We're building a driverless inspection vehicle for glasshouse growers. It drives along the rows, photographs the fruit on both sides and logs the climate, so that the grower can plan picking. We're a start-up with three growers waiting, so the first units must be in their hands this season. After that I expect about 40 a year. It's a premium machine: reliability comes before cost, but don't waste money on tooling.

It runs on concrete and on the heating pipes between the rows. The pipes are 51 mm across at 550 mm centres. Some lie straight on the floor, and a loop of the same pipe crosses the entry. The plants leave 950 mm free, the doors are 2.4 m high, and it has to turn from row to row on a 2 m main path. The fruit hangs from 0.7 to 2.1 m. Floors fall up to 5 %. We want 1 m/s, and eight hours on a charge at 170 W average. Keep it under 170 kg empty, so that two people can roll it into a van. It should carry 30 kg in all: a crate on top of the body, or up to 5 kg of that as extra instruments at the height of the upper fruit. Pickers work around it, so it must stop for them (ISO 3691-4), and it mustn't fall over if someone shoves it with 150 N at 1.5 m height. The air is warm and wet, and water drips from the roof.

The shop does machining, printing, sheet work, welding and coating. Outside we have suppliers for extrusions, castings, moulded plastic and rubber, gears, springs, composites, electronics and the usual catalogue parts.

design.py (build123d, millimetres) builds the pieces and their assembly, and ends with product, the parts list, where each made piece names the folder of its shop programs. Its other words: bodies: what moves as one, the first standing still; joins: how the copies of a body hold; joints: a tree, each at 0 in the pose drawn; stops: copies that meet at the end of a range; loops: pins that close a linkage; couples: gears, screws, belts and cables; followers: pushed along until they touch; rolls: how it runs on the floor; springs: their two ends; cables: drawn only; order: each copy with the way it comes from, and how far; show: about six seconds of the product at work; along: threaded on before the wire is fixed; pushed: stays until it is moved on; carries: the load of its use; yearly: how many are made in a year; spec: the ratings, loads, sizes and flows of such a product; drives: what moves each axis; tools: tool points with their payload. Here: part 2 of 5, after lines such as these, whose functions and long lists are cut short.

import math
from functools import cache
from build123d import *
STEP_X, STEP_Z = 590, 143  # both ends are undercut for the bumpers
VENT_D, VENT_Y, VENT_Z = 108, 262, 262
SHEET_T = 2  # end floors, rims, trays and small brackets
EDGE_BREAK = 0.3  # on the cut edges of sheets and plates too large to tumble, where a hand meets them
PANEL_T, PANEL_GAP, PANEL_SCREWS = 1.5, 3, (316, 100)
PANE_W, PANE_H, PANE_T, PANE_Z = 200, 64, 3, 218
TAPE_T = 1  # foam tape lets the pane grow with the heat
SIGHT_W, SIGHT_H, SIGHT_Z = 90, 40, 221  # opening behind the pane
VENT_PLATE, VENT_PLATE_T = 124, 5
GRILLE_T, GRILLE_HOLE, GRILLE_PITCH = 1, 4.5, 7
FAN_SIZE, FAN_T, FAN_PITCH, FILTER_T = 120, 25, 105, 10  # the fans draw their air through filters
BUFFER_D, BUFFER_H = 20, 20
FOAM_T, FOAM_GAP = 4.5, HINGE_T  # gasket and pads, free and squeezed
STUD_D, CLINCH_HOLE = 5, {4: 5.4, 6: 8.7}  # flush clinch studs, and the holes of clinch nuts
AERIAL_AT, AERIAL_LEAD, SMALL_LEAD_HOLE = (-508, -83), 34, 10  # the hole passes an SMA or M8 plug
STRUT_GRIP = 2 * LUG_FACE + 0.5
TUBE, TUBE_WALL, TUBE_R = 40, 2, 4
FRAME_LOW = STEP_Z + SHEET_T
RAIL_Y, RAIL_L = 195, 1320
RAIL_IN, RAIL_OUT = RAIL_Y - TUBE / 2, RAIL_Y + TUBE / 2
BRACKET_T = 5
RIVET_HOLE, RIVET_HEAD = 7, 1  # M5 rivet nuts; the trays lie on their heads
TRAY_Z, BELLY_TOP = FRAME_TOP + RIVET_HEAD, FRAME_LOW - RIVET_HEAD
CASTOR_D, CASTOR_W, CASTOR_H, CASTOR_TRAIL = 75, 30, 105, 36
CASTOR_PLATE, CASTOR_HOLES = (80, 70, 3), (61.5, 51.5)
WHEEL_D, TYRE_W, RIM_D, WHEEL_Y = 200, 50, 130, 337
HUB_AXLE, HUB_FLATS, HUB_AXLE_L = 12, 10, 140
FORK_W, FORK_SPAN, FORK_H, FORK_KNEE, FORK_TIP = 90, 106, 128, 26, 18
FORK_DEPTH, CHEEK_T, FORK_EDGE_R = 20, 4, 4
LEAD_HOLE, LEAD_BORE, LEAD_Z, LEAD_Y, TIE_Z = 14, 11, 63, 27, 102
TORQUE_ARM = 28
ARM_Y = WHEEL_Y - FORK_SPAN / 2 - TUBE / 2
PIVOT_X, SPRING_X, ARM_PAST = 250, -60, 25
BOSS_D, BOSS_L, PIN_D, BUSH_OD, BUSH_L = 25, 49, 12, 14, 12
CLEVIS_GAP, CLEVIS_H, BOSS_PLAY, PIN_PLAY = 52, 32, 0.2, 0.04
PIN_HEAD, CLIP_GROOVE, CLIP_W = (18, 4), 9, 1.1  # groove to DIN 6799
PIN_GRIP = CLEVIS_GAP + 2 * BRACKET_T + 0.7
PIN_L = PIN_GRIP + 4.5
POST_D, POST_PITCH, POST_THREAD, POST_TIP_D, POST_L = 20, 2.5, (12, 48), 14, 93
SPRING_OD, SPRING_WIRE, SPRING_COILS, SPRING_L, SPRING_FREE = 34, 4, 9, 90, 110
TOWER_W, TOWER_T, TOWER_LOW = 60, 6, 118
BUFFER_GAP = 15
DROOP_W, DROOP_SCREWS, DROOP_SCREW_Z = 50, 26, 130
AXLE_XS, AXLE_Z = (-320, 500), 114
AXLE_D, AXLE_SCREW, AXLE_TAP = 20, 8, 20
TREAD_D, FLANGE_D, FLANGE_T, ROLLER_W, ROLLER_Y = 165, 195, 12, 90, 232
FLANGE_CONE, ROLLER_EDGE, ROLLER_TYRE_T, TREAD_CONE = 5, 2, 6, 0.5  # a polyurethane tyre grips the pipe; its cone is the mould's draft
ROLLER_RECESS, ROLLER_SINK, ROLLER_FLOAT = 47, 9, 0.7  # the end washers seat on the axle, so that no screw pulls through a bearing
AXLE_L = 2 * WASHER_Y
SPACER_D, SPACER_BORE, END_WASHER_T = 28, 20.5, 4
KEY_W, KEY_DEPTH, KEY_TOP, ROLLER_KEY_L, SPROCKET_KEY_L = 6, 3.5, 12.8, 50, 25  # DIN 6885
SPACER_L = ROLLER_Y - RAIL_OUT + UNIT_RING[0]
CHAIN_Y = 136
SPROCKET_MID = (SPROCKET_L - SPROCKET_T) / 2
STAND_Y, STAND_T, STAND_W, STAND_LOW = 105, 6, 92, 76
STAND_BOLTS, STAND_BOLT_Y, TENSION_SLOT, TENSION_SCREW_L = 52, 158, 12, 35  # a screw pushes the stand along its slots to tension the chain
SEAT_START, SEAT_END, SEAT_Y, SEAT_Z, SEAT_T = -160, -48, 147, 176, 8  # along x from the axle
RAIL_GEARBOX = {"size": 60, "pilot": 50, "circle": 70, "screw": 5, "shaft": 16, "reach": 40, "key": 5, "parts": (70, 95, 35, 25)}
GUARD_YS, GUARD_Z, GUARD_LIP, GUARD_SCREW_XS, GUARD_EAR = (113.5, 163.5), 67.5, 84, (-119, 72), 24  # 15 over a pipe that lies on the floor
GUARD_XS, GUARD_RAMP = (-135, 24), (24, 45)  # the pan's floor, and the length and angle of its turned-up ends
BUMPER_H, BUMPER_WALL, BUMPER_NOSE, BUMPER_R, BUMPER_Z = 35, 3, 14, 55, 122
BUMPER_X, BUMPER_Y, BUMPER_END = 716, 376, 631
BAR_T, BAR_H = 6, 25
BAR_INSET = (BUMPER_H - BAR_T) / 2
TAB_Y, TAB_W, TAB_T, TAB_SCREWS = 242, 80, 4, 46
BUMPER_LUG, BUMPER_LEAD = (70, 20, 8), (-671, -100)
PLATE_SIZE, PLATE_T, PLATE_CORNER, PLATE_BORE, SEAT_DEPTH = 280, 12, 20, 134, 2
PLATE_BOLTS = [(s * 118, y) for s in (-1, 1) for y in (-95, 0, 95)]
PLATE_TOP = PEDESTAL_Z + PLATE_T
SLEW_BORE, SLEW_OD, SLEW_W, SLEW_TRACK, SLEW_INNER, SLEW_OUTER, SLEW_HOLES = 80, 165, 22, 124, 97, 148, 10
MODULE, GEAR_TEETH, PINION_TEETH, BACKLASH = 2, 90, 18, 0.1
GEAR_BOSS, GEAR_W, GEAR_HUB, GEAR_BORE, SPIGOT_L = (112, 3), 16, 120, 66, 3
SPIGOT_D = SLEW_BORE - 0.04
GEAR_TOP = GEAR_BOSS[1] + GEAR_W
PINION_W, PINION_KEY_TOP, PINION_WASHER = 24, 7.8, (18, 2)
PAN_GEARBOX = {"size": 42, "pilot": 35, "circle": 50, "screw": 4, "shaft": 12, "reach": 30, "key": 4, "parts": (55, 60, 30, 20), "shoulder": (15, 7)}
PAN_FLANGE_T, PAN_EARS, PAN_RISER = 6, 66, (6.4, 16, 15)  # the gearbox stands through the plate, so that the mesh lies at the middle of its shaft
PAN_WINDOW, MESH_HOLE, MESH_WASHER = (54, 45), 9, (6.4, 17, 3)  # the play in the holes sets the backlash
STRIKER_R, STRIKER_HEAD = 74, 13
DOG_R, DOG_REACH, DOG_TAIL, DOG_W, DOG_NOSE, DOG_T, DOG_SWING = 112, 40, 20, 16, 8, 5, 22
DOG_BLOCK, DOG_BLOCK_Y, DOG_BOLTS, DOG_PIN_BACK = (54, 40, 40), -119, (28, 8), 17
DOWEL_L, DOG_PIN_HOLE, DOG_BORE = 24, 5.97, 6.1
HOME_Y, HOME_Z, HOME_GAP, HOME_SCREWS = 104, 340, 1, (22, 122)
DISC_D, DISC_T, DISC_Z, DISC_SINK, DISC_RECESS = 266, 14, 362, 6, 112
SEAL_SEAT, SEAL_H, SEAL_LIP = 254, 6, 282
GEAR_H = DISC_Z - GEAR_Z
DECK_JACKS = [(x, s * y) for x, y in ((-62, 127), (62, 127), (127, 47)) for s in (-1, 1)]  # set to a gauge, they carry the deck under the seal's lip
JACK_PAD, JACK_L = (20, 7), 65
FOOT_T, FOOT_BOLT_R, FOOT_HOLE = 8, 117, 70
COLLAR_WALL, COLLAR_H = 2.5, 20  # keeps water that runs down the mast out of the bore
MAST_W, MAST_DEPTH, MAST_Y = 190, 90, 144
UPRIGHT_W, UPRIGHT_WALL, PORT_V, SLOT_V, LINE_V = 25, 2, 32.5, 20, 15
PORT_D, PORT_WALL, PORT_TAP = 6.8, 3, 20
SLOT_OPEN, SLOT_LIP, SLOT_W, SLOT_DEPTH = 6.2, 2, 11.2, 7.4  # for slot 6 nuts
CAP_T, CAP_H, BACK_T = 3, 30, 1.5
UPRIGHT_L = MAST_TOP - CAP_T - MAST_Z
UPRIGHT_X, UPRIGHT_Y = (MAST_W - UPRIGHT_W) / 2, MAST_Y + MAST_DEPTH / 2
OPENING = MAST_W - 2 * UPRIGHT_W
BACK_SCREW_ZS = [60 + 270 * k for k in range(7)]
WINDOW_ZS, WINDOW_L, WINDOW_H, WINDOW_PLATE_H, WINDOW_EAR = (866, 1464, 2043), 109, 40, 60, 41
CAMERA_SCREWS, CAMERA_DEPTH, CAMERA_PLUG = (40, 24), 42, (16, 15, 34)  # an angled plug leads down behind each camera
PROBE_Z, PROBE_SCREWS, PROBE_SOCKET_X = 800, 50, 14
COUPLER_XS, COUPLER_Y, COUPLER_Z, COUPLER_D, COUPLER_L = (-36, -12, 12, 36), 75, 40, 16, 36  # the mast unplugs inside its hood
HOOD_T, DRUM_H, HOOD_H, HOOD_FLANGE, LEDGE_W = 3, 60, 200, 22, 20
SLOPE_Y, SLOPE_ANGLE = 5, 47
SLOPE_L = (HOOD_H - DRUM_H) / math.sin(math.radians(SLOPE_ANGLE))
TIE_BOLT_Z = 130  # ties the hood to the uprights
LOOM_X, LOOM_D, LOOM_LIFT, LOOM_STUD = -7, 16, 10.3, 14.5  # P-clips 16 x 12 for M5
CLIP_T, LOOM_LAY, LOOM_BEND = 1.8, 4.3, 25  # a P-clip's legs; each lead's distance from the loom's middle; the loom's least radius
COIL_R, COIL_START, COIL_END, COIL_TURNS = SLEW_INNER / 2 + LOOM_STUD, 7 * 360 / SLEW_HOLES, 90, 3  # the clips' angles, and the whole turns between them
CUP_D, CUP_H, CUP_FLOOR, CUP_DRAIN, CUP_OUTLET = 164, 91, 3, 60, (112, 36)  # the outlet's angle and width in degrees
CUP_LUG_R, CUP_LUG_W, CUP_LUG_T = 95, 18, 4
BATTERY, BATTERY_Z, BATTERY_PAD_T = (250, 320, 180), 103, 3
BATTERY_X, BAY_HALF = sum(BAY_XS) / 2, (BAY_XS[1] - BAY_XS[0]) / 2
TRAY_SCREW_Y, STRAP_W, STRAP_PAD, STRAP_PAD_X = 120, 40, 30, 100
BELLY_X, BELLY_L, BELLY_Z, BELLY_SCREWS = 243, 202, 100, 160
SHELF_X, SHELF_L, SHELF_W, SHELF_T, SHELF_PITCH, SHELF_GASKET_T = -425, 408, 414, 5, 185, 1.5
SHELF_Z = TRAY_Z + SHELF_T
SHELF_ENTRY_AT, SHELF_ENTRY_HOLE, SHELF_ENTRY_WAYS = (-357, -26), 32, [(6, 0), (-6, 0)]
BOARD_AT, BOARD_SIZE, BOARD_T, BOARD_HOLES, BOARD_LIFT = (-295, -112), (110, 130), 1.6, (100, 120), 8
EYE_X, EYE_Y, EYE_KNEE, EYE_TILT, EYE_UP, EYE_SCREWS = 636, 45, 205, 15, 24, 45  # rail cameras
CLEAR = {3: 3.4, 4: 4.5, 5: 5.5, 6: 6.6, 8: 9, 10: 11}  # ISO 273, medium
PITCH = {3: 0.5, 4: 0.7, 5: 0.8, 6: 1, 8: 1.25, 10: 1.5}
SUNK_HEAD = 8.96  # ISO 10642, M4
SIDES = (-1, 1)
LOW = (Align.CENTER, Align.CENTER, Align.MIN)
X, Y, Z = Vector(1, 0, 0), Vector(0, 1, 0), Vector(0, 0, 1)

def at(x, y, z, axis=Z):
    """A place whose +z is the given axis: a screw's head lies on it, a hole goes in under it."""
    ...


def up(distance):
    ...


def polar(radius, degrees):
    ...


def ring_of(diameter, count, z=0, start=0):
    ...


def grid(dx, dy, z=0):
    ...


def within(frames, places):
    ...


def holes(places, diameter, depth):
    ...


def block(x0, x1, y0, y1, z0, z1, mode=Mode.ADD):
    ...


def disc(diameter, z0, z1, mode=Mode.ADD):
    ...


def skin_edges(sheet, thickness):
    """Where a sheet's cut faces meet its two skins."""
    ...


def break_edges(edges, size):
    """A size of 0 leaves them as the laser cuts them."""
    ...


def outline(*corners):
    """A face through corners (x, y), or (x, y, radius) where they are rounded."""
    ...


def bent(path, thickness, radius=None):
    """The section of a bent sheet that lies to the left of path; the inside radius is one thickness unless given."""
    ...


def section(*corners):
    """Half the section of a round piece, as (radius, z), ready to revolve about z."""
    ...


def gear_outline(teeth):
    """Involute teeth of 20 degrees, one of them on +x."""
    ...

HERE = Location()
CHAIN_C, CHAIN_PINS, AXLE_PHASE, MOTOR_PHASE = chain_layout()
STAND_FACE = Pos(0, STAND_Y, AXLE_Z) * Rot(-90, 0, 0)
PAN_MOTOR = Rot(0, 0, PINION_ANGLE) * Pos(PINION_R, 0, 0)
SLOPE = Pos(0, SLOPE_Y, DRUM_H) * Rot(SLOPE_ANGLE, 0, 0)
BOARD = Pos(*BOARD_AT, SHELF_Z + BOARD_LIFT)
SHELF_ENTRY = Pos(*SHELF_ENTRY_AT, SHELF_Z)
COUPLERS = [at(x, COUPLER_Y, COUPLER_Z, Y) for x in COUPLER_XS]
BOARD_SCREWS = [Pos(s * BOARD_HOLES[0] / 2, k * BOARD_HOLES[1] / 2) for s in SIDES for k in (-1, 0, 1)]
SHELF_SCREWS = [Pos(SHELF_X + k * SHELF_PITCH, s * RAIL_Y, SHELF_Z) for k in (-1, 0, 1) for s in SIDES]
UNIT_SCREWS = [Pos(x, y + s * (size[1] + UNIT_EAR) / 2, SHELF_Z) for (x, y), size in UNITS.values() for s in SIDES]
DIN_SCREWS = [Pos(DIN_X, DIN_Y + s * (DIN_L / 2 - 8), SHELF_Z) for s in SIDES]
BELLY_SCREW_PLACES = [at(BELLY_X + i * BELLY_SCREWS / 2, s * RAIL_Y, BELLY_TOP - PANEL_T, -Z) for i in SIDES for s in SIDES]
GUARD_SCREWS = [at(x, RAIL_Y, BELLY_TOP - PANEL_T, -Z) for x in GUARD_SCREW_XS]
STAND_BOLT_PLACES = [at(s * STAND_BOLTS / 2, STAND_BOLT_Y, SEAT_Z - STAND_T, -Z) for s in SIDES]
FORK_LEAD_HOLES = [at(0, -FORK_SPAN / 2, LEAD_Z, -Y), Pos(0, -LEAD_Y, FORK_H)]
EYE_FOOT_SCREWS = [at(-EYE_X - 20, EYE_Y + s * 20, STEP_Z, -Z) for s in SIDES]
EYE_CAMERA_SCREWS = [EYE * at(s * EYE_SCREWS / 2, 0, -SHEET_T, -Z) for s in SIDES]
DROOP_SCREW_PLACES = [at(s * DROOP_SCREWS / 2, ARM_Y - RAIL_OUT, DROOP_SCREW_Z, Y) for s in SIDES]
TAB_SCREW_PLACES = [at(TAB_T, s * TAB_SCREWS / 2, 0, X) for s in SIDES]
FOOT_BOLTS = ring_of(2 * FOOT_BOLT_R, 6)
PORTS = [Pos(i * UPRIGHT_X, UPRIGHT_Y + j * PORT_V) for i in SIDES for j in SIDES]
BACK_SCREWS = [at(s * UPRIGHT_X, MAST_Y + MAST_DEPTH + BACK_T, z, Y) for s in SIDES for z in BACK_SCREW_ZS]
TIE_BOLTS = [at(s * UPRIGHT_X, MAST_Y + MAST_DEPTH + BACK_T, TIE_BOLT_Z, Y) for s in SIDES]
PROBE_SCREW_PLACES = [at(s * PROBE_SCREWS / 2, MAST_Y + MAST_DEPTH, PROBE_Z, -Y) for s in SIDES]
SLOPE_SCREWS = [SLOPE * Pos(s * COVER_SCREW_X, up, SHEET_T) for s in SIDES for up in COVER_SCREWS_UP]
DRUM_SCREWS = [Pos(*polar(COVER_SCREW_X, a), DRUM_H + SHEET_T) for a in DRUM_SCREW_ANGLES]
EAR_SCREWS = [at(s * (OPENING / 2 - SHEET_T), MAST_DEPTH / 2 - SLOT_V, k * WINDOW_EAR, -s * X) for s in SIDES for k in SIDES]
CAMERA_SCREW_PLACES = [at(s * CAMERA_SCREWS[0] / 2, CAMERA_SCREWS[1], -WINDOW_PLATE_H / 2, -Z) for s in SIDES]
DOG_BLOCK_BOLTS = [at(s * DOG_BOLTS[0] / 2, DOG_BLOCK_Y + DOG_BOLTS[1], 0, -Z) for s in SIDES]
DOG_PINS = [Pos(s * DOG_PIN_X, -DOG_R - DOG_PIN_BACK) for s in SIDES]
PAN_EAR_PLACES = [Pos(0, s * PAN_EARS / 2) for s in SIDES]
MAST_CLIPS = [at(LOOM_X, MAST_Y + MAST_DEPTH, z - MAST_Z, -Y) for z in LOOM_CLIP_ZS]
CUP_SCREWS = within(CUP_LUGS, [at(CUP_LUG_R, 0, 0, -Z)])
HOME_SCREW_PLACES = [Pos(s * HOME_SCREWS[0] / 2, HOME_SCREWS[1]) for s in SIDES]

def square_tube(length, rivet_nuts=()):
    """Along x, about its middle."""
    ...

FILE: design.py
def make_window_pane():
    with BuildPart() as pane:
        with BuildSketch():
            RectangleRounded(PANE_W, PANE_H, 4)
        extrude(amount=PANE_T)
    return pane.part


def make_pane_tape():
    with BuildPart() as tape:
        with BuildSketch():
            RectangleRounded(PANE_W - 2, PANE_H - 2, 3)
            with Locations((-EYE_Y, SIGHT_Z - PANE_Z)):
                RectangleRounded(SIGHT_W, SIGHT_H, 6, mode=Mode.SUBTRACT)
        extrude(amount=TAPE_T)
    return tape.part


def make_vent_plate():
    with BuildPart() as plate:
        with BuildSketch():
            RectangleRounded(VENT_PLATE, VENT_PLATE, 6)
            Circle(VENT_D / 2, mode=Mode.SUBTRACT)
        extrude(amount=VENT_PLATE_T)
        holes(grid(FAN_PITCH, FAN_PITCH, VENT_PLATE_T), 4, VENT_PLATE_T)
    return plate.part


def make_vent_grille():
    reach = (VENT_D - GRILLE_HOLE) / 2 - 1
    pattern = [Vector(polar(i * GRILLE_PITCH, 0)) + Vector(polar(j * GRILLE_PITCH, 60)) for i in range(-9, 10) for j in range(-9, 10)]
    with BuildPart() as grille:
        with BuildSketch():
            RectangleRounded(FAN_SIZE, FAN_SIZE, 6)
            with Locations(*(p for p in pattern if p.length < reach)):
                Circle(GRILLE_HOLE / 2, mode=Mode.SUBTRACT)
        extrude(amount=GRILLE_T)
        holes(grid(FAN_PITCH, FAN_PITCH, GRILLE_T), CLEAR[4], GRILLE_T)
    return grille.part


def u_sweep(profile, back, half, radius, front=0, mode=Mode.ADD):
    """Along a U whose legs end at x = back; the profile's +x points outward."""
    with BuildLine() as path:
        FilletPolyline((back, -half), (front, -half), (front, half), (back, half), radius=radius)
    sweep(Plane((back, -half, 0), x_dir=-Y, z_dir=-X) * profile, path.wire(), mode=mode)


def make_bumper():
    """The bar of the front one, about the middle of the safety edge."""
    with BuildSketch() as profile:
        with Locations((-BAR_INSET, 0)):
            Rectangle(BAR_T, BAR_H)
    with BuildPart() as bumper:
        u_sweep(profile.sketch, BUMPER_X - BUMPER_END, BUMPER_Y, BUMPER_R)
    return bumper.part


def make_bumper_lug():
    length, height, thickness = BUMPER_LUG
    with BuildPart() as lug:
        with BuildSketch():
            RectangleRounded(length, height, 3)
        extrude(amount=-thickness)
        holes(ring_of(TAB_SCREWS, 2), 6, thickness)
    return lug.part


def make_bumper_bracket():
    """About the middle of the lug's back."""
    top = STEP_Z - BUMPER_Z
    with BuildPart() as bracket:
        extrude(Plane.XZ * bent([(50, top), (0, top), (0, -13)], TAB_T), TAB_W / 2, both=True)
        holes(TAB_SCREW_PLACES, CLEAR[6], TAB_T)
    return bracket.part


# ---------------------------------------------------------------- wheel units

def flatted(diameter, flats):
    with BuildSketch() as face:
        Circle(diameter / 2)
        Rectangle(flats, diameter, mode=Mode.INTERSECT)
    return face.sketch


def fork_leg(top):
    half, slot = FORK_W / 2, HUB_FLATS + 0.3
    with BuildSketch() as leg:
        add(outline((-half, top), (-half, FORK_KNEE), (-FORK_TIP, -FORK_TIP, 12), (FORK_TIP, -FORK_TIP, 12), (half, FORK_KNEE), (half, top)))
        add(flatted(HUB_AXLE + 0.2, slot), mode=Mode.SUBTRACT)
        Rectangle(slot, FORK_W, align=(Align.CENTER, Align.MAX), mode=Mode.SUBTRACT)  # the axle's flats slide in
    return leg.sketch


def make_wheel_fork():
    """Crown and outer leg, about the wheel's centre; -y points outward."""
    span = FORK_SPAN / 2
    with BuildPart() as fork:
        extrude(Plane.YZ * bent([(span, FORK_H), (-span, FORK_H), (-span, -FORK_W)], BRACKET_T), FORK_W / 2, both=True)
        outside = (fork.faces().sort_by(Axis.Y)[0], fork.faces().sort_by(Axis.Z)[-1], fork.faces().filter_by(GeomType.CYLINDER).sort_by(SortBy.AREA)[-1])
        fillet([edge for face in outside for edge in face.edges().filter_by(Axis.X, reverse=True)], FORK_EDGE_R)
        extrude(Plane.XZ * fork_leg(FORK_H + 1), span, both=True, mode=Mode.INTERSECT)
        holes(FORK_LEAD_HOLES, LEAD_HOLE, BRACKET_T)
        holes([at(0, -span, TIE_Z, -Y)], 5, BRACKET_T)  # for a cable tie
    return fork.part


def make_fork_inner_leg():
    with BuildPart() as leg:
        extrude(fork_leg(FORK_H - BRACKET_T), BRACKET_T)
        holes([Pos(0, TORQUE_ARM, BRACKET_T)], 5, BRACKET_T)
    return leg.part


def make_fork_cheek():
    """Closes the fork to a channel; its weld is dressed flush."""
    out, top = FORK_SPAN / 2 - BRACKET_T, FORK_H - BRACKET_T
    inside, under = FORK_SPAN / 2 - FORK_DEPTH, FORK_H - FORK_DEPTH
    leg = [(out, top, BRACKET_T + 0.5), (out, FORK_KNEE), (inside, FORK_KNEE + 8), (inside, under, 3)]
    with BuildPart() as cheek:
        extrude(outline(*leg, *((-y, *rest) for y, *rest in leg[::-1])), CHEEK_T)
    return cheek.part


def make_torque_plate():
    with BuildPart() as plate:
        with BuildSketch():
            with Locations((0, TORQUE_ARM / 2 - 2)):
                RectangleRounded(30, TORQUE_ARM + 24, 10)
            add(flatted(HUB_AXLE + 0.3, HUB_FLATS + 0.2), mode=Mode.SUBTRACT)
            with Locations((0, TORQUE_ARM)):
                Circle(CLEAR[5] / 2, mode=Mode.SUBTRACT)
        extrude(amount=-BRACKET_T)
    return plate.part


def make_swing_arm():
    length = PIVOT_X - SPRING_X + 2 * ARM_PAST
    with BuildPart() as arm:
        add(square_tube(length))
        holes([at(length / 2 - ARM_PAST, TUBE / 2, 0, Y)], BOSS_D, TUBE)
    return arm.part


def make_pivot_boss():
    r, bore, half = (BOSS_D - BOSS_PLAY) / 2, BUSH_OD / 2, BOSS_L / 2
    with BuildPart() as boss:
        revolve(section((bore, 0.5 - half), (bore + 0.5, -half), (r - 0.5, -half), (r, 0.5 - half),
                        (r, half - 0.5), (r - 0.5, half), (bore + 0.5, half), (bore, half - 0.5)))
    return boss.part


def make_pivot_pin():
    """The head bears on z = 0."""
    r, head, groove = (PIN_D - PIN_PLAY) / 2, PIN_HEAD[0] / 2, PIN_GRIP + CLIP_W + 0.05
    with BuildPart() as pin:
        revolve(section((0, PIN_HEAD[1]), (head - 0.5, PIN_HEAD[1]), (head, PIN_HEAD[1] - 0.5), (head, 0), (r, 0),
                        (r, -PIN_GRIP), (CLIP_GROOVE / 2, -PIN_GRIP), (CLIP_GROOVE / 2, -groove), (r, -groove),
                        (r, 1 - PIN_L), (r - 1, -PIN_L), (0, -PIN_L)))
    return pin.part


def make_spring_post():
    r, tip, end = POST_D / 2, POST_TIP_D / 2, POST_THREAD[1]
    with BuildPart() as post:
        revolve(section((0, 0), (r, 0), (r, end - 2), (r - 2, end), (tip, end), (tip, POST_L - 1), (tip - 1, POST_L), (0, POST_L)))
    return post.part


def make_wheel_spring():
    with BuildPart() as spring:
        disc(SPRING_OD, 0, SPRING_L)
        disc(SPRING_OD - 2 * SPRING_WIRE, 0, SPRING_L, Mode.SUBTRACT)
    return spring.part


def make_droop_stop():
    """About the spring's axis; +y points at the tower."""
    face, seat = ARM_Y - RAIL_OUT - TOWER_T, FRAME_LOW - BUFFER_GAP - BUFFER_H
    with BuildPart() as stop:
        extrude(Plane.YZ * bent([(-14, seat - TOWER_T), (face, seat - TOWER_T), (face, FRAME_LOW - 3)], TOWER_T), DROOP_W / 2, both=True)
        fillet(stop.edges().filter_by(Axis.Z).group_by(Axis.Y)[0], 12)
        holes([Pos(0, 0, seat)], 6, TOWER_T)
        holes(DROOP_SCREW_PLACES, 6, 2 * TOWER_T)
    return stop.part


# ---------------------------------------------------------------- rail axles

KEYWAYS = [(s * (AXLE_L / 2 - ROLLER_KEY_L), s * (AXLE_L / 2 + KEY_W)) for s in SIDES]  # open at the axle's ends
KEYWAYS.append((SPROCKET_MID - CHAIN_Y - SPROCKET_KEY_L / 2, SPROCKET_MID - CHAIN_Y + SPROCKET_KEY_L / 2))


def make_drive_axle():
    with BuildPart() as axle:
        Cylinder(AXLE_D / 2, AXLE_L)
        chamfer(axle.edges().filter_by(GeomType.CIRCLE), 1)
        ends = [at(0, 0, s * AXLE_L / 2, s * Z) for s in SIDES]
        holes(ends, AXLE_SCREW, AXLE_TAP)
        holes(ends, AXLE_SCREW - PITCH[AXLE_SCREW], AXLE_TAP + 4)
        with BuildSketch(Plane.YZ.offset(AXLE_D / 2 - KEY_DEPTH)):
            for start, end in KEYWAYS:
                with Locations((0, (start + end) / 2)):
                    SlotOverall(abs(end - start), KEY_W, rotation=90)
        extrude(amount=KEY_W, mode=Mode.SUBTRACT)
    return axle.part


def roller_skin():
    """(radius, z) of the nylon core, from the inboard face over flange and tread to the outboard face."""
    flange, tread, flank = FLANGE_D / 2 - ROLLER_TYRE_T, TREAD_D / 2 - ROLLER_TYRE_T, FLANGE_T - ROLLER_TYRE_T + ROLLER_EDGE
    return [(flange, 0), (flange, flank), (tread, flank + FLANGE_CONE), (tread, ROLLER_W)]


def make_roller_tyre():
    flange, tread, edge = FLANGE_D / 2, TREAD_D / 2, ROLLER_EDGE
    skin = [(flange - edge, 0), (flange, edge), (flange - TREAD_CONE, FLANGE_T), (tread + TREAD_CONE, FLANGE_T + FLANGE_CONE),
            (tread - TREAD_CONE, ROLLER_W - edge), (tread - TREAD_CONE - edge, ROLLER_W)]
    with BuildPart() as band:
        revolve(section(*skin, *roller_skin()[::-1]))
    return band.part


def make_drive_roller():
    sink, bore, deep = ROLLER_RECESS / 2, AXLE_D / 2, ROLLER_W - ROLLER_SINK
    with BuildPart() as roller:
        revolve(section(*roller_skin(), (sink + 1, ROLLER_W), (sink, ROLLER_W - 1), (sink, deep), (bore, deep), (bore, 1), (bore + 1, 0)))
        block(0, KEY_TOP, -KEY_W / 2, KEY_W / 2, 0, ROLLER_W, Mode.SUBTRACT)
    return roller.part


def sleeve(length, bore=SPACER_BORE):
    with BuildPart() as spacer:
        disc(SPACER_D, 0, length)
        disc(bore, 0, length, Mode.SUBTRACT)
    return spacer.part


def make_drive_spacer():
    return sleeve(SPACER_L)


def make_end_washer():
    return sleeve(END_WASHER_T, CLEAR[AXLE_SCREW])


def make_motor_stand():
    """About the motor's axis; it hangs under its seat by two bolts in slots."""
    with BuildPart() as stand:
        extrude(Plane.YZ * bent([(RAIL_IN - 3, SEAT_Z), (STAND_Y, SEAT_Z), (STAND_Y, STAND_LOW)], STAND_T, 1.5 * STAND_T), STAND_W / 2, both=True)
        fillet(stand.edges().filter_by(Axis.Y).group_by(Axis.Z)[0], 12)
        holes([STAND_FACE * up(STAND_T)], RAIL_GEARBOX["pilot"] + 0.3, STAND_T)
        holes(within([STAND_FACE], ring_of(RAIL_GEARBOX["circle"], 4, STAND_T, 45)), CLEAR[5], STAND_T)
        with BuildSketch(*STAND_BOLT_PLACES):
            SlotCenterToCenter(TENSION_SLOT, CLEAR[8])
        extrude(amount=-STAND_T, mode=Mode.SUBTRACT)
    return stand.part


def make_chain_guard(edge_break=EDGE_BREAK):
    """About the axle: a pan under both sprockets, which hangs from the rail by two ears; its ends are turned up, so that it hooks on no pipe."""
    (inner, outer), (start, end), low, gap = GUARD_YS, GUARD_XS, GUARD_Z - 2 * PANEL_T, AXLE_D / 2 + 4
    (_, x1), (x2, x3) = ((x - GUARD_EAR / 2, x + GUARD_EAR / 2) for x in GUARD_SCREW_XS)
    side = [(start, low), (start, FRAME_LOW), (x1, FRAME_LOW), (x1, AXLE_Z + gap), (-gap, AXLE_Z + gap), (-gap, AXLE_Z - gap, 10), (gap, AXLE_Z - gap, 10),
            (gap, AXLE_Z + gap), (x2, AXLE_Z + gap), (x2, FRAME_LOW), (x3, FRAME_LOW), (x3, AXLE_Z - gap), (end, GUARD_LIP), (end, low)]
    (run, rise), front, rear = polar(*GUARD_RAMP), start - 2 * PANEL_T, end + 2 * PANEL_T
    with BuildPart() as guard:
        pan = bent([(RAIL_Y + 14, BELLY_TOP), (outer, BELLY_TOP), (outer, GUARD_Z), (inner, GUARD_Z), (inner, GUARD_LIP)], PANEL_T)
        extrude(Plane.YZ * pan, 2 * CHAIN_C, both=True)
        extrude(Plane.XZ * outline(*side), -RAIL_OUT, mode=Mode.INTERSECT)
        ramps = bent([(rear + run, GUARD_Z + rise), (rear, GUARD_Z), (front, GUARD_Z), (front - run, GUARD_Z + rise)], PANEL_T)
        extrude(Plane.XZ.offset(-(inner + outer) / 2) * ramps, (outer - inner) / 2 - 2 * PANEL_T, both=True)
        break_edges(skin_edges(guard.part, PANEL_T), edge_break)
        holes(GUARD_SCREWS, CLEAR[6], PANEL_T)
    return guard.part


# ---------------------------------------------------------------- trays and brackets

def make_battery_tray(edge_break=EDGE_BREAK):
    """About the battery's middle; it hangs between two cross members."""
    wall, low, lip = BAY_HALF - TUBE / 2 - 0.5, BATTERY_Z - BATTERY_PAD_T - SHEET_T, BATTERY[1] / 2 + 3 * SHEET_T
    with BuildPart() as tray:
        hat = [(-BAY_HALF - 12, TRAY_Z), (-wall, TRAY_Z), (-wall, low), (wall, low), (wall, TRAY_Z), (BAY_HALF + 12, TRAY_Z)]
        extrude(Plane.XZ * bent(hat, SHEET_T), BATTERY[1] / 2, both=True)
        extrude(Plane.YZ * bent([(-lip, low + 30), (-lip, low), (lip, low), (lip, low + 30)], SHEET_T), wall - 25, both=True)
        with BuildSketch(Plane.XY.offset(low)):  # drains
            with GridLocations(0, 140, 1, 2):
                RectangleRounded(150, 90, 15)
        extrude(amount=SHEET_T, mode=Mode.SUBTRACT)
        break_edges(skin_edges(tray.part, SHEET_T), edge_break)
        holes([Pos(s * BAY_HALF, k * TRAY_SCREW_Y, TRAY_Z + SHEET_T) for s in SIDES for k in (-1, 0, 1)], CLEAR[6], SHEET_T)
    return tray.part


def make_battery_pad():
    with BuildPart() as pad:
        with BuildSketch():
            RectangleRounded(BATTERY[0] - 6, BATTERY[1] - 6, 6)
            with GridLocations(0, 140, 1, 2):
                RectangleRounded(150, 90, 15, mode=Mode.SUBTRACT)
        extrude(amount=-BATTERY_PAD_T)
    return pad.part


def make_battery_strap(edge_break=EDGE_BREAK):
    leg, foot, top = BATTERY[0] / 2 + 1.5, TRAY_Z + SHEET_T, BATTERY_Z + BATTERY[2] + FOAM_GAP
    with BuildPart() as strap:
        hat = [(-BAY_HALF - 12, foot), (-leg, foot), (-leg, top), (leg, top), (leg, foot), (BAY_HALF + 12, foot)]
        extrude(Plane.XZ * bent(hat, SHEET_T), STRAP_W / 2, both=True)
        break_edges(skin_edges(strap.part, SHEET_T), edge_break)
        holes([Pos(s * BAY_HALF, 0, foot + SHEET_T) for s in SIDES], CLEAR[6], SHEET_T)
    return strap.part


def make_strap_pad():
    with BuildPart() as pad:
        with BuildSketch():
            RectangleRounded(STRAP_PAD, STRAP_W, 3)
        extrude(amount=-FOAM_T)
    return pad.part


def make_belly_tray(edge_break=EDGE_BREAK):
    """Shields the pan motor and the mast's loom from below."""
    wall, lip = RAIL_IN - 8, RAIL_Y + 14
    with BuildPart() as tray:
        hat = [(lip, BELLY_TOP), (wall, BELLY_TOP), (wall, BELLY_Z), (-wall, BELLY_Z), (-wall, BELLY_TOP), (-lip, BELLY_TOP)]
        extrude(Plane.YZ.offset(BELLY_X) * bent(hat, PANEL_T), BELLY_L / 2, both=True)
        break_edges(skin_edges(tray.part, PANEL_T), edge_break)
        holes(BELLY_SCREW_PLACES, CLEAR[6], PANEL_T)
    return tray.part


def make_electronics_plate(edge_break=EDGE_BREAK):
    with BuildPart() as plate:
        with BuildSketch(Plane.XY.offset(TRAY_Z)):
            with Locations((SHELF_X, 0)):
                RectangleRounded(SHELF_L, SHELF_W, 8)
        extrude(amount=SHELF_T)
        break_edges(skin_edges(plate.part, SHELF_T), edge_break)
        holes(SHELF_SCREWS, CLEAR[6], SHELF_T)
        holes(UNIT_SCREWS + DIN_SCREWS, 4, SHELF_T)
        holes(within([BOARD * Pos(0, 0, -BOARD_LIFT)], BOARD_SCREWS), 3, SHELF_T)
        holes([SHELF_ENTRY], SHELF_ENTRY_HOLE, SHELF_T)
    return plate.part


def make_plate_gasket():
    """Drawn free; the plate squeezes it by a third, down to the rivet nuts' heads."""
    with BuildPart() as gasket:
        with BuildSketch():
            with Locations((SHELF_X, 0)):
                RectangleRounded(SHELF_L - 2, SHELF_W - 2, 7)
                RectangleRounded(SHELF_L - 32, SHELF_W - 52, 20, mode=Mode.SUBTRACT)
        extrude(amount=SHELF_GASKET_T)
        holes(SHELF_SCREWS, 11, SHELF_Z)
    return gasket.part


def make_io_board():
    with BuildPart() as board:
        with BuildSketch():
            Rectangle(*BOARD_SIZE)
        extrude(amount=BOARD_T)
        holes(within([Pos(0, 0, BOARD_T)], BOARD_SCREWS), 3.2, BOARD_T)
    return board.part


def make_rail_camera_bracket():
    """The front one; it tilts the camera down at the pipes."""
    out, rise = polar(EYE_UP + 14, 90 + EYE_TILT)
    with BuildPart() as bracket:
        path = [(-EYE_X + out, EYE_KNEE + rise), (-EYE_X, EYE_KNEE), (-EYE_X, FRAME_LOW + SHEET_T), (-EYE_X - 30, FRAME_LOW + SHEET_T)]
        extrude(Plane.XZ.offset(-EYE_Y) * bent(path, SHEET_T), 32, both=True)
        holes(EYE_FOOT_SCREWS, CLINCH_HOLE[4], 2 * SHEET_T)
        holes(EYE_CAMERA_SCREWS, CLEAR[3], SHEET_T)
    return bracket.part


# ---------------------------------------------------------------- turntable

def make_bearing_plate():
    half, cut = PLATE_SIZE / 2, PLATE_SIZE / 2 - PLATE_CORNER
    with BuildPart() as plate:
        extrude(outline((half, cut), (cut, half), (-cut, half), (-half, cut), (-half, -cut), (-cut, -half), (cut, -half), (half, -cut)), PLATE_T)
        top = Pos(0, 0, PLATE_T)
        holes([top], SLEW_OD, SEAT_DEPTH)  # locates the bearing
        holes([top], PLATE_BORE, PLATE_T)
        holes(ring_of(SLEW_OUTER, SLEW_HOLES, PLATE_T), 5, PLATE_T)
        with BuildSketch(Plane(PAN_MOTOR)):
            with Locations(((PAN_WINDOW[0] - PAN_WINDOW[1]) / 2, 0)):
                RectangleRounded(*PAN_WINDOW, 4)
        extrude(amount=PLATE_T, mode=Mode.SUBTRACT)
        holes(within([top * PAN_MOTOR], PAN_EAR_PLACES), MESH_HOLE, PLATE_T)
        holes([Pos(x, y, PLATE_T) for x, y in DECK_JACKS], 6, PLATE_T)
        holes([Pos(x, y, PLATE_T) for x, y in PLATE_BOLTS] + DOG_BLOCK_BOLTS, CLEAR[6], PLATE_T)
        holes(within([top], HOME_SCREW_PLACES), 4, PLATE_T)
        holes(CUP_SCREWS, 4, PLATE_T)
    return plate.part


def make_pan_motor_flange():
    """About the pinion's axis; +x points away from the gear, whose teeth pass over the sunk screws."""
    end = PAN_EARS / 2 + 9
    side = [(8, -end, 6), (24, -24, 6), (24, 24, 6), (8, end, 6)]
    with BuildPart() as flange:
        extrude(outline(*side, *((-x, *rest) for x, *rest in side[::-1])), PAN_FLANGE_T)
        holes([up(PAN_FLANGE_T)], PAN_GEARBOX["pilot"] + 0.3, PAN_FLANGE_T)
        holes(within([up(PAN_FLANGE_T)], PAN_EAR_PLACES), 6, PAN_FLANGE_T)
        with Locations(*ring_of(PAN_GEARBOX["circle"], 4, PAN_FLANGE_T, 45)):
            CounterSinkHole(CLEAR[4] / 2, SUNK_HEAD / 2, counter_sink_angle=90)
    return flange.part

def gear_skin():
    """(radius, z) of the gear's blank, from the lower spigot to the upper one."""
    spigot, boss, tip, hub = SPIGOT_D / 2, GEAR_BOSS[0] / 2, MODULE * (GEAR_TEETH + 2) / 2, GEAR_HUB / 2
    return [(spigot - 0.5, -SPIGOT_L), (spigot, 0.5 - SPIGOT_L), (spigot, 0), (boss, 0), (boss, GEAR_BOSS[1]), (tip, GEAR_BOSS[1]),
            (tip, GEAR_TOP), (hub, GEAR_TOP), (hub, GEAR_H), (spigot, GEAR_H), (spigot, GEAR_H + SPIGOT_L - 0.5), (spigot - 0.5, GEAR_H + SPIGOT_L)]


def make_pan_gear():
    """z = 0 lies on the bearing's inner ring."""
    skin, bore = gear_skin(), GEAR_BORE / 2
    with BuildPart() as gear:
        revolve(section(*skin[:5], (GEAR_HUB / 2, GEAR_BOSS[1]), *skin[8:], (bore, GEAR_H + SPIGOT_L), (bore, -SPIGOT_L)))
        extrude(Pos(0, 0, GEAR_BOSS[1]) * gear_outline(GEAR_TEETH), GEAR_W, dir=Z)
        disc(GEAR_BORE, 0, GEAR_H, Mode.SUBTRACT)
        holes(ring_of(SLEW_INNER, SLEW_HOLES, GEAR_H), CLEAR[5], GEAR_H)
        holes([Pos(0, STRIKER_R, GEAR_TOP)], 8, GEAR_W)
    return gear.part


def make_pan_pinion():
    """z = 0 lies on the shaft's shoulder; a screw in the shaft's end clamps it there."""
    bore, key = PAN_GEARBOX["shaft"], PAN_GEARBOX["key"]
    with BuildPart() as pinion:
        extrude(gear_outline(PINION_TEETH), PINION_W, dir=Z)
        disc(bore, 0, PINION_W, Mode.SUBTRACT)
        block(0, PINION_KEY_TOP, -key / 2, key / 2, 0, PINION_W, Mode.SUBTRACT)  # DIN 6885
    return pinion.part


def make_pinion_washer():
    with BuildPart() as washer:
        disc(PINION_WASHER[0], 0, PINION_WASHER[1])
        disc(CLEAR[4], 0, PINION_WASHER[1], Mode.SUBTRACT)
    return washer.part


def make_turntable_disc():
    r, seat, bore = DISC_D / 2, SEAL_SEAT / 2, SLEW_BORE / 2
    with BuildPart() as table:
        revolve(section((bore + 0.5, 0), (seat - 1, 0), (seat, 1), (seat, SEAL_H), (r, SEAL_H), (r, DISC_T), (bore, DISC_T), (bore, 0.5)))
        holes(ring_of(SLEW_INNER, SLEW_HOLES, DISC_T), CLEAR[5], DISC_T)
        holes([Pos(0, 0, DISC_T)], DISC_RECESS, DISC_SINK)
        holes(within([Pos(0, 0, DISC_T)], FOOT_BOLTS), 10, DISC_T)
    return table.part


def make_dog_block():
    """About the turntable's axis; it carries the stop dog level with the striker."""
    length, width, height = DOG_BLOCK
    with BuildPart() as stand:
        with Locations((0, DOG_BLOCK_Y)):
            Box(length, width, height, align=LOW)
        holes(within([Pos(0, 0, height)], [Pos(0, -DOG_R), *DOG_PINS]), DOG_PIN_HOLE, height)
        holes(DOG_BLOCK_BOLTS, 6, 15)
        holes(DOG_BLOCK_BOLTS, 6 - PITCH[6], 18)
    return stand.part


def make_stop_dog():
    """It swings between two pins, so that the mast is stopped only past a full turn."""
    half, nose = DOG_W / 2, DOG_NOSE / 2
    with BuildPart() as dog:
        with BuildSketch():
            add(outline((half, -DOG_TAIL), (half, 0), (nose, DOG_REACH), (-nose, DOG_REACH), (-half, 0), (-half, -DOG_TAIL)))
            with Locations((0, DOG_REACH)):
                Circle(nose)
            with Locations((0, -DOG_TAIL)):
                Circle(half)
            Circle(DOG_BORE / 2, mode=Mode.SUBTRACT)
        extrude(amount=DOG_T)
    return dog.part


def make_home_bracket():
    with BuildPart() as bracket:
        extrude(Plane.YZ * bent([(HOME_Y, HOME_Z - PLATE_TOP + 10), (HOME_Y, 0), (HOME_SCREWS[1] + 8, 0)], SHEET_T), 18, both=True)
        holes(within([Pos(0, 0, SHEET_T)], HOME_SCREW_PLACES), CLEAR[4], SHEET_T)
        holes([at(0, HOME_Y, HOME_Z - PLATE_TOP, -Y)], 8.5, SHEET_T)
    return bracket.part


def make_loom_cup_wall():
    """On z = 0, with its outlet beginning on +x. The cup hangs under the bearing plate, and keeps the loom's coil off the pan motor."""
    r = CUP_D / 2
    with BuildPart() as wall:
        revolve(section((r, 0), (r + SHEET_T, 0), (r + SHEET_T, CUP_H), (r, CUP_H)), Axis((0, 0, 0), -Z), 360 - CUP_OUTLET[1])
    return wall.part


def make_loom_cup_floor():
    """Under z = 0."""
    with BuildPart() as floor:
        disc(CUP_D + 2 * SHEET_T, -CUP_FLOOR, 0)
        holes([HERE], CUP_DRAIN, CUP_FLOOR)
        holes([Pos(*polar(COIL_R - LOOM_STUD, COIL_END))], CLEAR[5], CUP_FLOOR)
    return floor.part


def make_loom_cup_lug():
    """Under z = 0, about the turntable's axis."""
    with BuildPart() as lug:
        with BuildSketch():
            SlotCenterToCenter(2 * CUP_LUG_R, CUP_LUG_W)
            Rectangle(2 * CUP_D, CUP_D, align=(Align.MAX, Align.CENTER), mode=Mode.SUBTRACT)
            Circle(CUP_D / 2 + SHEET_T, mode=Mode.SUBTRACT)
        extrude(amount=-CUP_LUG_T)
        holes([Pos(CUP_LUG_R, 0)], CLEAR[4], CUP_LUG_T)
    return lug.part


# ---------------------------------------------------------------- mast, about the turntable's axis at the foot plate's top

def make_mast_foot(edge_break=EDGE_BREAK):
    with BuildPart() as foot:
        with BuildSketch():
            Circle(DISC_D / 2)
            Rectangle(MAST_W + 4, MAST_Y + MAST_DEPTH + 4, align=(Align.CENTER, Align.MIN))
            fillet([v for v in vertices() if v.Y > MAST_Y], 4)
            fillet([v for v in vertices() if 0 < v.Y < MAST_Y], 30)
            Circle(FOOT_HOLE / 2, mode=Mode.SUBTRACT)
        extrude(amount=-FOOT_T)
        break_edges(foot.edges().filter_by(Plane.XY), edge_break)
        holes(FOOT_BOLTS, CLEAR[10], FOOT_T)
        holes(PORTS, CLEAR[8], FOOT_T)
    return foot.part


def make_loom_collar():
    with BuildPart() as collar:
        disc(FOOT_HOLE + 2 * COLLAR_WALL, 0, COLLAR_H)
        disc(FOOT_HOLE, 0, COLLAR_H, Mode.SUBTRACT)
    return collar.part


def make_plug_plate():
    half, top = COUPLER_XS[-1] + COUPLER_D, COUPLER_Z + COUPLER_D
    with BuildPart() as plate:
        extrude(Plane.XZ.offset(-COUPLER_Y) * outline((-half, 0), (half, 0), (half, top, 8), (-half, top, 8)), HOOD_T)
        holes(COUPLERS, COUPLER_D + 0.3, HOOD_T)
    return plate.part


def make_hood_drum():
    with BuildPart() as drum:
        with BuildSketch():
            Circle(MAST_W / 2)
            Circle(MAST_W / 2 - HOOD_T, mode=Mode.SUBTRACT)
            Rectangle(MAST_W, MAST_W, align=(Align.CENTER, Align.MIN), mode=Mode.SUBTRACT)
        extrude(amount=DRUM_H)
    return drum.part


def make_drum_ledge():
    with BuildPart() as ledge:
        with BuildSketch(Plane.XY.offset(DRUM_H)):
            Circle(MAST_W / 2 - HOOD_T)
            Circle(MAST_W / 2 - HOOD_T - LEDGE_W, mode=Mode.SUBTRACT)
            Rectangle(MAST_W, MAST_W, align=(Align.CENTER, Align.MIN), mode=Mode.SUBTRACT)
        extrude(amount=-HOOD_T)
        holes(DRUM_SCREWS, CLINCH_HOLE[4], SHEET_T + HOOD_T)
    return ledge.part


def make_front_hood_cheek():
    """A gusset with one flange for the cover and one against the upright."""
    face, bend = -MAST_W / 2, 2 * HOOD_T
    slope_end, flange = SLOPE_Y + polar(SLOPE_L, SLOPE_ANGLE)[0], (12, SLOPE_L - 16)
    back_top = HOOD_H - 45
    with BuildPart() as cheek:
        extrude(Plane.YZ.offset(face) * outline((0, 0), (MAST_Y, 0), (MAST_Y, HOOD_H), (slope_end, HOOD_H), (SLOPE_Y, DRUM_H), (0, DRUM_H)), HOOD_T)
        block(face, 0, MAST_Y - bend - 2, MAST_Y, 0, back_top + HOOD_T, Mode.SUBTRACT)
        with Locations(SLOPE):
            block(face, 0, flange[0] - HOOD_T, flange[1] + HOOD_T, -bend - 2, 0, Mode.SUBTRACT)
        extrude(bent([(face + UPRIGHT_W, MAST_Y), (face, MAST_Y), (face, MAST_Y - 2 * bend)], HOOD_T), back_top)
        extrude(SLOPE * (Plane.XZ.offset(-flange[1]) * bent([(face + HOOD_FLANGE, 0), (face, 0), (face, -2 * bend)], HOOD_T)), flange[1] - flange[0])
        holes(SLOPE_SCREWS[:2], CLINCH_HOLE[4], SHEET_T + HOOD_T)
        holes([at(-UPRIGHT_X, MAST_Y, TIE_BOLT_Z, Y)], CLINCH_HOLE[6], HOOD_T)
    return cheek.part


def make_rear_hood_cheek():
    with BuildPart() as cheek:
        add(mirror(make_front_hood_cheek(), Plane.YZ, mode=Mode.PRIVATE))
    return cheek.part


def make_hood_cover():
    run, rise = polar(SLOPE_L, SLOPE_ANGLE)
    with BuildPart() as cover:
        extrude(Plane.YZ * bent([(-MAST_W, DRUM_H), (SLOPE_Y, DRUM_H), (SLOPE_Y + run, DRUM_H + rise)], SHEET_T), MAST_W / 2, both=True)
        with BuildSketch():
            with Locations((0, MAST_W / 2)):
                SlotCenterToCenter(MAST_W, MAST_W, rotation=90)
        extrude(amount=2 * HOOD_H, mode=Mode.INTERSECT)
        holes(SLOPE_SCREWS + DRUM_SCREWS, CLEAR[4], SHEET_T)
    return cover.part


def upright_profile():
    """Outline and voids of the 25 x 90 section: two T-slots on +x, two fine lines on -x, and room for two screw ports."""
    u, v, wall = UPRIGHT_W / 2, MAST_DEPTH / 2, UPRIGHT_WALL
    lip, floor, mouth, wide = u - SLOT_LIP, u - SLOT_DEPTH, SLOT_OPEN / 2, SLOT_W / 2
    slot = [(u, -mouth), (lip, -mouth), (lip, -wide), (floor, -wide), (floor, wide), (lip, wide), (lip, mouth), (u, mouth)]
    line = [(-u, 0.8), (0.6 - u, 0), (-u, -0.8)]
    skin = [(u - 1, -v), (u, 1 - v), *((a, b + s * SLOT_V) for s in SIDES for a, b in slot), (u, v - 1), (u - 1, v),
            (1 - u, v), (-u, v - 1), *((a, b - s * LINE_V) for s in SIDES for a, b in line), (-u, 1 - v), (1 - u, -v)]
    inside, end, boss, box = u - wall, v - 4, PORT_D / 2 + PORT_WALL, (SLOT_V - wide - wall, SLOT_V + wide + wall)
    big = [(-inside, 1), (inside, 1), (inside, box[0]), (floor - wall, box[0]), (floor - wall, PORT_V - boss), (-boss, PORT_V - boss), (-boss, end), (-inside, end)]
    small = [(boss, box[1]), (inside, box[1]), (inside, end), (boss, end)]
    return skin, [[(a, s * b) for a, b in void] for void in (big, small) for s in SIDES]


def make_front_upright():
    """About its own axis; the slots face +x."""
    skin, voids = upright_profile()
    ports = [(0, s * PORT_V) for s in SIDES]
    with BuildPart() as upright:
        with BuildSketch():
            add(outline(*skin))
            add([outline(*void) for void in voids], mode=Mode.SUBTRACT)
            with Locations(*ports):
                Circle(PORT_D / 2, mode=Mode.SUBTRACT)
        extrude(amount=UPRIGHT_L)
        holes([at(*port, z, way) for port in ports for z, way in ((0, -Z), (UPRIGHT_L, Z))], 8, PORT_TAP)
        holes([at(0, MAST_DEPTH / 2, z, Y) for z in BACK_SCREW_ZS], 4, MAST_DEPTH / 2 - PORT_V)
        holes([at(0, MAST_DEPTH / 2, TIE_BOLT_Z, Y)], CLEAR[6], MAST_DEPTH)
    return upright.part


def make_rear_upright():
    with BuildPart() as upright:
        add(mirror(make_front_upright(), Plane.YZ, mode=Mode.PRIVATE))
    return upright.part


def make_mast_back(edge_break=EDGE_BREAK):
    back = MAST_Y + MAST_DEPTH
    with BuildPart() as strip:
        block(1 - MAST_W / 2, MAST_W / 2 - 1, back, back + BACK_T, 1, UPRIGHT_L)
        break_edges(skin_edges(strip.part, BACK_T), edge_break)
        holes(BACK_SCREWS, CLEAR[4] + 0.5, BACK_T)
        holes(TIE_BOLTS, CLEAR[6], BACK_T)
        holes(PROBE_SCREW_PLACES, CLEAR[4], BACK_T)
        holes([at(PROBE_SOCKET_X, back, PROBE_Z, -Y)], SMALL_LEAD_HOLE, BACK_T)
        holes(within(MAST_CLIPS, [Pos(LOOM_STUD, 0)]), STUD_D, BACK_T)
    return strip.part


def make_mast_cap():
    """Lies on the uprights at z = 0; its lip closes the top of the opening."""
    relief = OPENING / 2 - 0.5
    with BuildPart() as cap:
        block(-MAST_W / 2, MAST_W / 2, MAST_Y, MAST_Y + MAST_DEPTH + BACK_T, 0, CAP_T)
        block(-relief - CAP_T, relief + CAP_T, MAST_Y, MAST_Y + 2 * CAP_T + 1.5, 0, CAP_T, Mode.SUBTRACT)
        extrude(Plane.YZ * bent([(MAST_Y + 4 * CAP_T, CAP_T), (MAST_Y, CAP_T), (MAST_Y, CAP_T - CAP_H)], CAP_T), relief, both=True)
        holes(within([Pos(0, 0, CAP_T)], PORTS), CLEAR[8], CAP_T)
    return cap.part


def make_window_plate():
    """About the middle of its face. Ears clamp it to the uprights' slots, and a shelf carries the camera."""
    half, low, ear_y = OPENING / 2, -WINDOW_PLATE_H / 2, MAST_DEPTH / 2 - SLOT_V
    side_h, ear_top = WINDOW_PLATE_H / 2, WINDOW_EAR + 8
    side = [(-1, side_h), (ear_y - 10, side_h), (ear_y - 10, ear_top, 4), (ear_y + 10, ear_top, 4)]
    with BuildPart() as plate:
        extrude(bent([(-half, 2 * ear_y), (-half, 0), (half, 0), (half, 2 * ear_y)], SHEET_T), ear_top, both=True)
        extrude(Plane.YZ * outline(*side, *((y, -z, *rest) for y, z, *rest in side[::-1])), half, both=True, mode=Mode.INTERSECT)
        block(-half + 8, half - 8, 0, SHEET_T, low, low + 2.5 * SHEET_T, Mode.SUBTRACT)
        extrude(Plane.YZ * bent([(0, low + 4 * SHEET_T), (0, low), (CAMERA_DEPTH, low)], SHEET_T), half - 8 - SHEET_T, both=True)
        with BuildSketch(Plane.XZ):
            SlotOverall(WINDOW_L, WINDOW_H)
        extrude(amount=-SHEET_T, mode=Mode.SUBTRACT)
        holes(EAR_SCREWS, CLEAR[5], SHEET_T)
        holes(CAMERA_SCREW_PLACES, CLEAR[4], SHEET_T)
    return plate.part


# ---------------------------------------------------------------- standard parts

def hexagon(flats, z0, z1, mode=Mode.ADD):
    extrude(Pos(0, 0, z0) * outline(*(polar(flats / math.sqrt(3), 60 * k) for k in range(6))), z1 - z0, mode=mode)


def shank(d, length):
    return [(d / 2, 0), (d / 2, 0.1 * d - length), (0.4 * d, -length), (0, -length)]


@cache
def make_cap_screw(d, length):
    head, key = {3: (5.5, 2.5), 4: (7, 3), 5: (8.5, 4), 6: (10, 5), 8: (13, 6), 10: (16, 8)}[d]
    with BuildPart() as screw:
        revolve(section(*shank(d, length), (0, d), (0.45 * head, d), (head / 2, 0.9 * d), (head / 2, 0)))
        hexagon(key, 0.45 * d, d, Mode.SUBTRACT)
    return screw.part


@cache
def make_button_screw(d, length):
    head, key = {3: (5.7, 2), 4: (7.6, 2.5), 5: (9.5, 3), 6: (10.5, 4), 8: (14, 5), 10: (17.5, 6)}[d]
    high = 0.55 * d
    with BuildPart() as screw:
        with BuildSketch(Plane.XZ):
            with BuildLine():
                Polyline((head / 2, 0.15 * high), (head / 2, 0), *shank(d, length), (0, high), (0.2 * head, high))
                RadiusArc((0.2 * head, high), (head / 2, 0.15 * high), 0.6 * head)
            make_face()
        revolve()
        hexagon(key, 0.4 * high, high, Mode.SUBTRACT)
    return screw.part


@cache
def make_sunk_screw(length):
    """M4."""
    with BuildPart() as screw:
        revolve(section((SUNK_HEAD / 2, 0), (2, 2 - SUNK_HEAD / 2), *shank(4, length)[1:], (0, 0)))
        hexagon(2.5, -1.5, 0, Mode.SUBTRACT)
    return screw.part


@cache
def make_hex_bolt(d, length):
    flats, high = {6: (10, 4), 8: (13, 5.3), 10: (16, 6.4)}[d]
    with BuildPart() as bolt:
        revolve(section(*shank(d, length), (0, 0)))
        hexagon(flats, 0, high)
    return bolt.part


@cache
def make_deck_jack():
    """The top of its pad is z = 0."""
    pad, high = JACK_PAD
    with BuildPart() as jack:
        disc(pad, -4, 0)
        hexagon(10, -high, -4)
        disc(6, -high - JACK_L, -high)
    return jack.part


@cache
def make_thumb_screw():
    """M4 x 40; the fan comes off by hand when its filter is washed."""
    with BuildPart() as screw:
        revolve(section(*shank(4, 40), (0, 3.5), (8, 3.5, 0.5), (8, 0)))
    return screw.part


def make_set_screw(d, length):
    with BuildPart() as screw:
        revolve(section(*shank(d, length), (0, 0)))
        hexagon(d / 2, -0.5 * d, 0, Mode.SUBTRACT)
    return screw.part


def make_strut_pin():
    """The head bears on z = 0; the groove is to DIN 6799."""
    with BuildPart() as pin:
        revolve(section((0, 2), (4, 2), (4.5, 1.5), (4.5, 0), (2.98, 0), (2.98, -STRUT_GRIP), (2.5, -STRUT_GRIP), (2.5, -STRUT_GRIP - 0.75),
                        (2.98, -STRUT_GRIP - 0.75), (2.98, -15.5), (2.5, -16), (0, -16)))
    return pin.part


@cache
def make_nut(d, flats, height, flange=0):
    with BuildPart() as nut:
        hexagon(flats, 0, height)
        if flange:
            disc(flange, 0, 1)
        disc(d, 0, height, Mode.SUBTRACT)
    return nut.part


@cache
def make_washer(bore, outside, thickness):
    with BuildPart() as washer:
        disc(outside, 0, thickness)
        disc(bore, 0, thickness, Mode.SUBTRACT)
    return washer.part


@cache
def make_clinch_nut(d):
    outside, height = {4: (7.9, 2), 6: (11, 4)}[d]
    with BuildPart() as nut:
        disc(outside, 0, height)
        disc(CLINCH_HOLE[d], -0.9, 0)
        disc(d, -0.9, height, Mode.SUBTRACT)
    return nut.part


@cache
def make_rivet_nut():
    """Drawn as it is sold, without the bulge that setting raises behind the wall"""
    with BuildPart() as nut:
        disc(10, 0, RIVET_HEAD)
        disc(RIVET_HOLE, -12, 0)
        disc(5.6, -6.5, RIVET_HEAD, Mode.SUBTRACT)
        disc(5, -12, 0, Mode.SUBTRACT)
    return nut.part


def make_grommet(hole, bore, wall, bead):
    """z = 0 is the wall's outer face; the bead snaps in behind the wall."""
    lip, r = hole / 2 + 1.5, hole / 2
    with BuildPart() as grommet:
        revolve(section((bore / 2, 1.5), (lip, 1.5, 0.7), (lip, 0), (r, 0), (r, -wall), (r + bead, -wall), (r + bead, -wall - 1.5, 0.7), (bore / 2, -wall - 1.5)))
    return grommet.part


def make_small_grommet():
    """A thin skin closes round the lead."""
    bore = SMALL_LEAD_HOLE - 3
    with BuildPart() as grommet:
        add(make_grommet(SMALL_LEAD_HOLE, bore, SHEET_T, 1))
        disc(bore, 1, 1.5)
        disc(3.2, 1, 1.5, Mode.SUBTRACT)
    return grommet.part


def make_cable_entry(hole, wall, ways):
    """z = 0 is the wall's outer face; its rubber closes round each lead, and shuts the ways that are spare."""
    r = hole / 2
    with BuildPart() as entry:
        revolve(section((0, 3), (r + 3, 3, 1.5), (r + 3, 0), (r, 0), (r, -wall), (r + 0.8, -wall), (r - 0.5, -wall - 3), (0, -wall - 3)))
        holes([Pos(*way, 3) for way in ways], 7.4, wall + 6)
    return entry.part


@cache
def make_clinch_stud(length):
    """Its head lies flush in the sheet, at z = 0, and is painted over."""
    with BuildPart() as stud:
        disc(STUD_D, 0, length)
        chamfer(stud.edges().sort_by(Axis.Z)[-1], 0.6)
    return stud.part


@cache
def make_slot_nut():
    with BuildPart() as nut:
        block(-5.3, 5.3, -8.5, 8.5, -5, 0)
        block(-2.95, 2.95, -8.5, 8.5, 0, 0.9)
        disc(5, -5, 0.9, Mode.SUBTRACT)
    return nut.part


def make_standoff():
    with BuildPart() as standoff:
        hexagon(5.5, 0, BOARD_LIFT)
        disc(3, -6, 0)
        disc(3, 2, BOARD_LIFT, Mode.SUBTRACT)
    return standoff.part


def make_dowel():
    with BuildPart() as pin:
        disc(6, 0, DOWEL_L)
        chamfer(pin.edges().filter_by(GeomType.CIRCLE), 0.6)
    return pin.part


def make_push_on_cap():
    """A dome whose dished spring washer bites into a plain 6 mm pin."""
    with BuildPart() as cap:
        revolve(section((3, 0.3), (7, 0), (7.5, 0), (7.5, 7, 6), (0, 7), (0, 6.7), (7.2, 6.7, 5.7), (7.2, 0.3), (3, 1.3)))
    return cap.part


def make_e_clip(groove, outside, thickness):
    with BuildPart() as clip:
        disc(outside, 0, thickness)
        disc(groove, 0, thickness, Mode.SUBTRACT)
        block(0, outside, -0.42 * groove, 0.42 * groove, 0, thickness, Mode.SUBTRACT)
    return clip.part


@cache
def make_loom_clip():
    """A P-clip: its legs lie on z = 0 and the loom runs along y."""
    with BuildPart() as clip:
        with BuildSketch():
            with Locations((LOOM_STUD / 2, 0)):
                SlotCenterToCenter(LOOM_STUD, 12)
        extrude(amount=CLIP_T)
        with Locations(at(0, 0, LOOM_LIFT, Y)):
            Cylinder(LOOM_LIFT - 0.1, 14.4)
            Cylinder(LOOM_D / 2, 14.4, mode=Mode.SUBTRACT)
        holes([Pos(LOOM_STUD, 0, CLIP_T)], 5.3, CLIP_T)
    return clip.part


def make_key(length):
    """DIN 6885 A, along z, as it lies in the axle."""
    with BuildPart() as key:
        with BuildSketch(Plane.YZ.offset(AXLE_D / 2 - KEY_DEPTH)):
            SlotOverall(length, KEY_W, rotation=90)
        extrude(amount=KEY_W)
    return key.part


def make_pivot_bush():
    with BuildPart() as bush:
        disc(20, 0, 1)
        disc(BUSH_OD, 1 - BUSH_L, 0)
        disc(PIN_D, -BUSH_L, 1, Mode.SUBTRACT)
    return bush.part


@cache
def make_buffer():
    with BuildPart() as buffer:
        disc(BUFFER_D, 0, BUFFER_H)
        fillet(buffer.edges().sort_by(Axis.Z)[-1], 2)
        disc(6, -10, 0)
    return buffer.part


# ---------------------------------------------------------------- bought running gear

@cache
def make_castor_plate():
    length, width, thickness = CASTOR_PLATE
    with BuildPart() as plate:
        with BuildSketch():
            RectangleRounded(length, width, 6)
        extrude(amount=-thickness)
        holes(grid(*CASTOR_HOLES), 8.6, thickness)
        disc(46, -8, -thickness)  # upper ball race
        disc(10, -17.2, -8)  # king pin
        disc(15, -19.5, -17.2)
    return plate.part


CASTOR_AXLE = at(CASTOR_TRAIL, 0, CASTOR_D / 2 - CASTOR_H, -Y)
CASTOR_HUB = CASTOR_W + 2


@cache
def make_castor_fork():
    half, axle = CASTOR_HUB / 2 + 3, CASTOR_AXLE.position.Z
    with BuildPart() as fork:
        extrude(Plane.YZ * bent([(half, -CASTOR_H), (half, -14), (-half, -14), (-half, -CASTOR_H)], 3), CASTOR_D, both=True)
        side = outline((-24, -13), (-24, -26), (CASTOR_TRAIL - 16, axle - 19, 16), (CASTOR_TRAIL + 19, axle - 19, 18), (CASTOR_TRAIL + 17, axle + 18, 30), (26, -13))
        extrude(Plane.XZ * side, half, both=True, mode=Mode.INTERSECT)
        disc(50, -14, -8)  # lower ball race
        disc(10.2, -18, -8, Mode.SUBTRACT)
        holes([CASTOR_AXLE * Pos(0, 0, half)], 10, 2 * half)
    return fork.part


@cache
def make_castor_axle():
    half = CASTOR_HUB / 2 + 3
    with BuildPart() as axle:
        disc(20, -half - 2.5, half + 2.5)
        fillet(axle.edges().filter_by(GeomType.CIRCLE), 1.5)
        disc(21, -half, half, Mode.SUBTRACT)
        disc(10, -half, half)
    return axle.part


@cache
def make_castor_hub():
    with BuildPart() as hub:
        disc(CASTOR_D - 16, -CASTOR_W / 2, CASTOR_W / 2)
        disc(20, 0.2 - CASTOR_HUB / 2, CASTOR_HUB / 2 - 0.2)
        disc(10.1, -CASTOR_HUB, CASTOR_HUB, Mode.SUBTRACT)
    return hub.part


def tyre(diameter, rim, width, shoulder):
    with BuildPart() as band:
        revolve(section((rim / 2, -width / 2), (diameter / 2, -width / 2, shoulder), (diameter / 2, width / 2, shoulder), (rim / 2, width / 2)))
    return band.part


@cache
def make_castor_tyre():
    return tyre(CASTOR_D, CASTOR_D - 16, CASTOR_W, 5)


def make_hub_tyre():
    return tyre(WHEEL_D, RIM_D, TYRE_W, 20)


STATOR_R, STACK, STATOR_SLOTS, HUB_BEARING = 56.5, 38, 27, (17, 35, 10)  # inside the hub motor
CARRIER_R, CARRIER_WEB, CARRIER_HUB = 37, 6, (26, 30)
TOOTH_RS, TOOTH_W, TOOTH_GAP, COIL_LINER, END_TURNS = (41, 55), 5.5, 2, 0.3, 3  # the wire is wound in through the gaps between the teeth's tips
